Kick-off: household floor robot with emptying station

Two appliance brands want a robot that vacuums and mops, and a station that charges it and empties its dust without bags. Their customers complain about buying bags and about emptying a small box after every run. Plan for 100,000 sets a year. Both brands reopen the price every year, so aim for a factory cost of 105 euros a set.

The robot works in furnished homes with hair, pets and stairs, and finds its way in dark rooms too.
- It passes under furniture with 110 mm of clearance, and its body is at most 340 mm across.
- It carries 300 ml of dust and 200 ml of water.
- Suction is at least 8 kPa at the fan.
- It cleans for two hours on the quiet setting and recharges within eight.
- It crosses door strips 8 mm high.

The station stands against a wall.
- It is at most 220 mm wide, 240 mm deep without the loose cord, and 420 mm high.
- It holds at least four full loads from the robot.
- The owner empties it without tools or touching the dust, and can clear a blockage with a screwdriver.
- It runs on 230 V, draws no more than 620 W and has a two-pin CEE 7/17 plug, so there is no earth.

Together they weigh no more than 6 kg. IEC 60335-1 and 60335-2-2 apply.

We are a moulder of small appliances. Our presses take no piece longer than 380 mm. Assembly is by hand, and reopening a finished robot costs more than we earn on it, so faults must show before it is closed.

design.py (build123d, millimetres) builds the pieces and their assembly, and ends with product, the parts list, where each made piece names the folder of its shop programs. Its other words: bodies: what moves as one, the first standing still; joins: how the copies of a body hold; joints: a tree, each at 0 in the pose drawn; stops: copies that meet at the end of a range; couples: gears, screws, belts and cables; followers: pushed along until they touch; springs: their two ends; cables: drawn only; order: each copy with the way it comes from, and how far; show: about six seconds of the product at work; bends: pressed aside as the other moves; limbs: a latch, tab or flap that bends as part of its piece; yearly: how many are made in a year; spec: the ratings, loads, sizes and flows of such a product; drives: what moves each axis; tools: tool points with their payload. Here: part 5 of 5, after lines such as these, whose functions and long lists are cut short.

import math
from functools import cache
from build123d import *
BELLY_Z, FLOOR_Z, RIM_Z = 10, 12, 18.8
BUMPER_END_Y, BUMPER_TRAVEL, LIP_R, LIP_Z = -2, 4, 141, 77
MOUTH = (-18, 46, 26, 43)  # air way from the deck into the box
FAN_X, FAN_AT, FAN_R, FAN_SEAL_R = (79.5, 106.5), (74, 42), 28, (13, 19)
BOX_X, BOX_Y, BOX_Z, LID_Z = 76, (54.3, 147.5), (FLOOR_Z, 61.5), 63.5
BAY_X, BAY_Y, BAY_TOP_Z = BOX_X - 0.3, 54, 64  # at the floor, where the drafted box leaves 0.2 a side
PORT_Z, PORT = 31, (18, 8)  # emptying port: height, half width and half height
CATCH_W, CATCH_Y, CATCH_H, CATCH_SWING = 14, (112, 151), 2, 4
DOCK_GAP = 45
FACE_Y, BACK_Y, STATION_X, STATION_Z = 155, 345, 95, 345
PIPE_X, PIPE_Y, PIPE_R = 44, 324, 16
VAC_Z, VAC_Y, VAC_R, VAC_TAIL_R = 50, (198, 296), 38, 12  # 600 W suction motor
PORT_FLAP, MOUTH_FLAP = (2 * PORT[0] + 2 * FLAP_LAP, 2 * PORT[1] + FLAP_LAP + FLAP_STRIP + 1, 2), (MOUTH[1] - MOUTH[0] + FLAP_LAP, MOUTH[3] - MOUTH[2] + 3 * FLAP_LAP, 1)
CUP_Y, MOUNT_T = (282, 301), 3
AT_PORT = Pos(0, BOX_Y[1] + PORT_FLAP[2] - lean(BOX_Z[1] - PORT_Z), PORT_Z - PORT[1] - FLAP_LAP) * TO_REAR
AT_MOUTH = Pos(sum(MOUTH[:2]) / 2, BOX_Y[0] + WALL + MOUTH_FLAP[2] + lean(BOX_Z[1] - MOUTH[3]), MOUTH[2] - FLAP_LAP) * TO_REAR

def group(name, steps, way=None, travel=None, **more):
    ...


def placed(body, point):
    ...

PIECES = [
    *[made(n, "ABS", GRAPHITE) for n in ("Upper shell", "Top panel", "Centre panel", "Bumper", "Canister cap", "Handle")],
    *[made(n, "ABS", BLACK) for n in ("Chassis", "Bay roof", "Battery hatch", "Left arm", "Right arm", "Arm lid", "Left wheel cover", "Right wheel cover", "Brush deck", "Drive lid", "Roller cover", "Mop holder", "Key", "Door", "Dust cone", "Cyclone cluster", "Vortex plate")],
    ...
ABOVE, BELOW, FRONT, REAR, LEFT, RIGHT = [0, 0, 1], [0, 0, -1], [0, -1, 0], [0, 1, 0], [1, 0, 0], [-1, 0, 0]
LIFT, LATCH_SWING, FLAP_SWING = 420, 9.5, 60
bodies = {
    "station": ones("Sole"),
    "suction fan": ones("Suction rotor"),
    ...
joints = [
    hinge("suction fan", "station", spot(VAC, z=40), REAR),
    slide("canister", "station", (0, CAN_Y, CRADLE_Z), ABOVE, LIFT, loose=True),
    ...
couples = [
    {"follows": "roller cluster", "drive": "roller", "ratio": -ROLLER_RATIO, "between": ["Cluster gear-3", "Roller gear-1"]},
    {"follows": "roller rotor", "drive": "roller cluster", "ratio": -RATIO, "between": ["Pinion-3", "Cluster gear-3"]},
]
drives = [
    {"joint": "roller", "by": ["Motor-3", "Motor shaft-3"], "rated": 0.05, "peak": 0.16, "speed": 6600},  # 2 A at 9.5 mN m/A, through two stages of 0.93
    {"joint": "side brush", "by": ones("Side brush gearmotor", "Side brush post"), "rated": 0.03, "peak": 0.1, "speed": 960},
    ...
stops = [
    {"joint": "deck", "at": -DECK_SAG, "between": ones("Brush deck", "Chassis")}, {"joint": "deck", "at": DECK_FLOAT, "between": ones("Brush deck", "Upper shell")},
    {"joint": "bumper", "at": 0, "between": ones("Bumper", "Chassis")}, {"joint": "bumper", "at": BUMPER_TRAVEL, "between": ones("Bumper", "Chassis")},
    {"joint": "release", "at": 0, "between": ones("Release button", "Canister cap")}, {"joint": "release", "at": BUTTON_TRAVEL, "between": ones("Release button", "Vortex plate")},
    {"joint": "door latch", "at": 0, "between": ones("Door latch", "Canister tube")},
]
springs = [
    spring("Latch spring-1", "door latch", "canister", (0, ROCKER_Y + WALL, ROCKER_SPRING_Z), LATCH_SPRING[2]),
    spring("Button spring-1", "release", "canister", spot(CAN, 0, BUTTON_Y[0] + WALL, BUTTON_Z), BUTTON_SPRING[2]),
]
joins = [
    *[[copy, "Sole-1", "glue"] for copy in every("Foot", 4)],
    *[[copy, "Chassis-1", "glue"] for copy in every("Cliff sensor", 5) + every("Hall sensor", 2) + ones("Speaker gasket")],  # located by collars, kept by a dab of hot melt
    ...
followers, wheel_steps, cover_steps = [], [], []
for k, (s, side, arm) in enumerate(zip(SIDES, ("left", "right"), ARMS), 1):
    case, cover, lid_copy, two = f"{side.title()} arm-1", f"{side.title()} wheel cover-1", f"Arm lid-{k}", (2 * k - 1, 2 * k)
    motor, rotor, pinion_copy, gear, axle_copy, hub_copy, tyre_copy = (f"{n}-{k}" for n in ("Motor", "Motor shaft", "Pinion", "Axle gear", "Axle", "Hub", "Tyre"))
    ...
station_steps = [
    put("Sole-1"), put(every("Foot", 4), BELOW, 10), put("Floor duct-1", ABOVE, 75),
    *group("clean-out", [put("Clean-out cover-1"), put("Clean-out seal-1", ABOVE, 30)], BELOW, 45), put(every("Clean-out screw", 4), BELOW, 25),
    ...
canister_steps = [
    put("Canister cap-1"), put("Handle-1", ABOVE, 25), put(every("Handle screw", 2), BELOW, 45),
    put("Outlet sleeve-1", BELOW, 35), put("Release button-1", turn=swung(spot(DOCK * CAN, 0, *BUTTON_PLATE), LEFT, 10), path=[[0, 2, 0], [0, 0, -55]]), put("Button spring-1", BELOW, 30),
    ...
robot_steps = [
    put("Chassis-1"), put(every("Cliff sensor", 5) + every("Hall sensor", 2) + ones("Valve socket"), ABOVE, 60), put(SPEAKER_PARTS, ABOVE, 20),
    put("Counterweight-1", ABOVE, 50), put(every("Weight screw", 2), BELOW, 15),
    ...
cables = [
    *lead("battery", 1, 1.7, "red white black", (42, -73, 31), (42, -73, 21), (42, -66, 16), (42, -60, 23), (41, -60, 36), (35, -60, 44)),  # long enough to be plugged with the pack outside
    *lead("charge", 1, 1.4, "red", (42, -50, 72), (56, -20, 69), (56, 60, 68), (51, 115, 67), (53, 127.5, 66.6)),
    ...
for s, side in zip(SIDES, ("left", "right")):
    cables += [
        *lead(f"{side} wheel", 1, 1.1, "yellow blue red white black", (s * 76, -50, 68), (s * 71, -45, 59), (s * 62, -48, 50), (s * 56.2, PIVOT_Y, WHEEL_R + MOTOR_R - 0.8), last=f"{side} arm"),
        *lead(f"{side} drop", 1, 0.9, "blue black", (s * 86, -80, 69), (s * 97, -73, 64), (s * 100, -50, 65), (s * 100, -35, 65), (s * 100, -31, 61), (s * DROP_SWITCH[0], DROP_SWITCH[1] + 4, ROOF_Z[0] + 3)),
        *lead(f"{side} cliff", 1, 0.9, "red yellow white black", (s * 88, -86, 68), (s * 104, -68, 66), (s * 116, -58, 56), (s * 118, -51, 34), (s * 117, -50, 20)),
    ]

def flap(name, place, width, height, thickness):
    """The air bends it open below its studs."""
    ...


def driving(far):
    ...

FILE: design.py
product = {
    "name": "Lidar robot vacuum and mop with bagless emptying station",
    "yearly": 100000,
    "pieces": {name: entry for piece in PIECES for name, entry in piece.items()},
    "bodies": bodies, "joints": joints, "couples": couples, "drives": drives, "stops": stops, "springs": springs, "followers": followers, "joins": joins,
    "tools": [{"on": "Box-1", "at": [0, sum(BOX_Y) / 2, PORT_Z], "payload_kg": 0.3}],  # 200 ml of water and 300 ml of dust
    "limbs": [
        {"name": "box catch", "of": "Chassis-1", "box": [[-CATCH_W / 2 - 0.5, CATCH_Y[0] + 1, BELLY_Z - 1], [CATCH_W / 2 + 0.5, CATCH_Y[1] + 1, FLOOR_Z + CATCH_H + 1]], "at": [0, CATCH_Y[0] + 1, BELLY_Z + 1], "axis": RIGHT, "range": [0, CATCH_SWING]},
        flap("Inlet flap", AT_MOUTH, *MOUTH_FLAP), flap("Emptying flap", AT_PORT, *PORT_FLAP),
    ],
    "bends": [["Duct boot-1", "Brush deck-1"],  # the boot is glued to the deck as well, and follows it
              ["Port lip-1", "Box-1"]],
    "cables": cables,
    "order": [*station_steps, *group("canister", canister_steps, ABOVE, 260), *group("robot", robot_steps, FRONT, 60)],
    "show": [
        {"move": {"lidar": 720, "fan": 1440, "inlet flap": FLAP_SWING, "roller": 360, "side brush": 360}, "seconds": 1},
        {"move": {**driving(160), "lidar": 2160, "fan": 4320, "roller": 1440, "side brush": 1080}, "seconds": 2, "steady": True},
        {"move": {"bumper": BUMPER_TRAVEL, "lidar": 2520}, "seconds": 0.4},
        {"move": {"bumper": 0, **driving(-DOCK_GAP), "lidar": 3600, "fan": 7200, "roller": 2520, "side brush": 1800}, "seconds": 2, "steady": True},
        {"move": {"suction fan": 2880, "emptying flap": FLAP_SWING}, "seconds": 0.8},
    ],
    "spec": {"grams": 5400, "volts": 230, "watts": 620, "flows": [
        {"of": "air", "in": [sum(MOUTH[:2]) / 2, BAY_Y - 6, sum(MOUTH[2:]) / 2], "out": [FAN_X[0] - 2, *FAN_AT], "open": {"inlet flap": FLAP_SWING}, "bore": 12},
        {"of": "air", "in": placed("station", (0, FACE_Y, PORT_Z)), "out": placed("station", (-PIPE_X, CUP_Y[1] + 10, VAC_Z)), "bore": 12},
    ]},
}
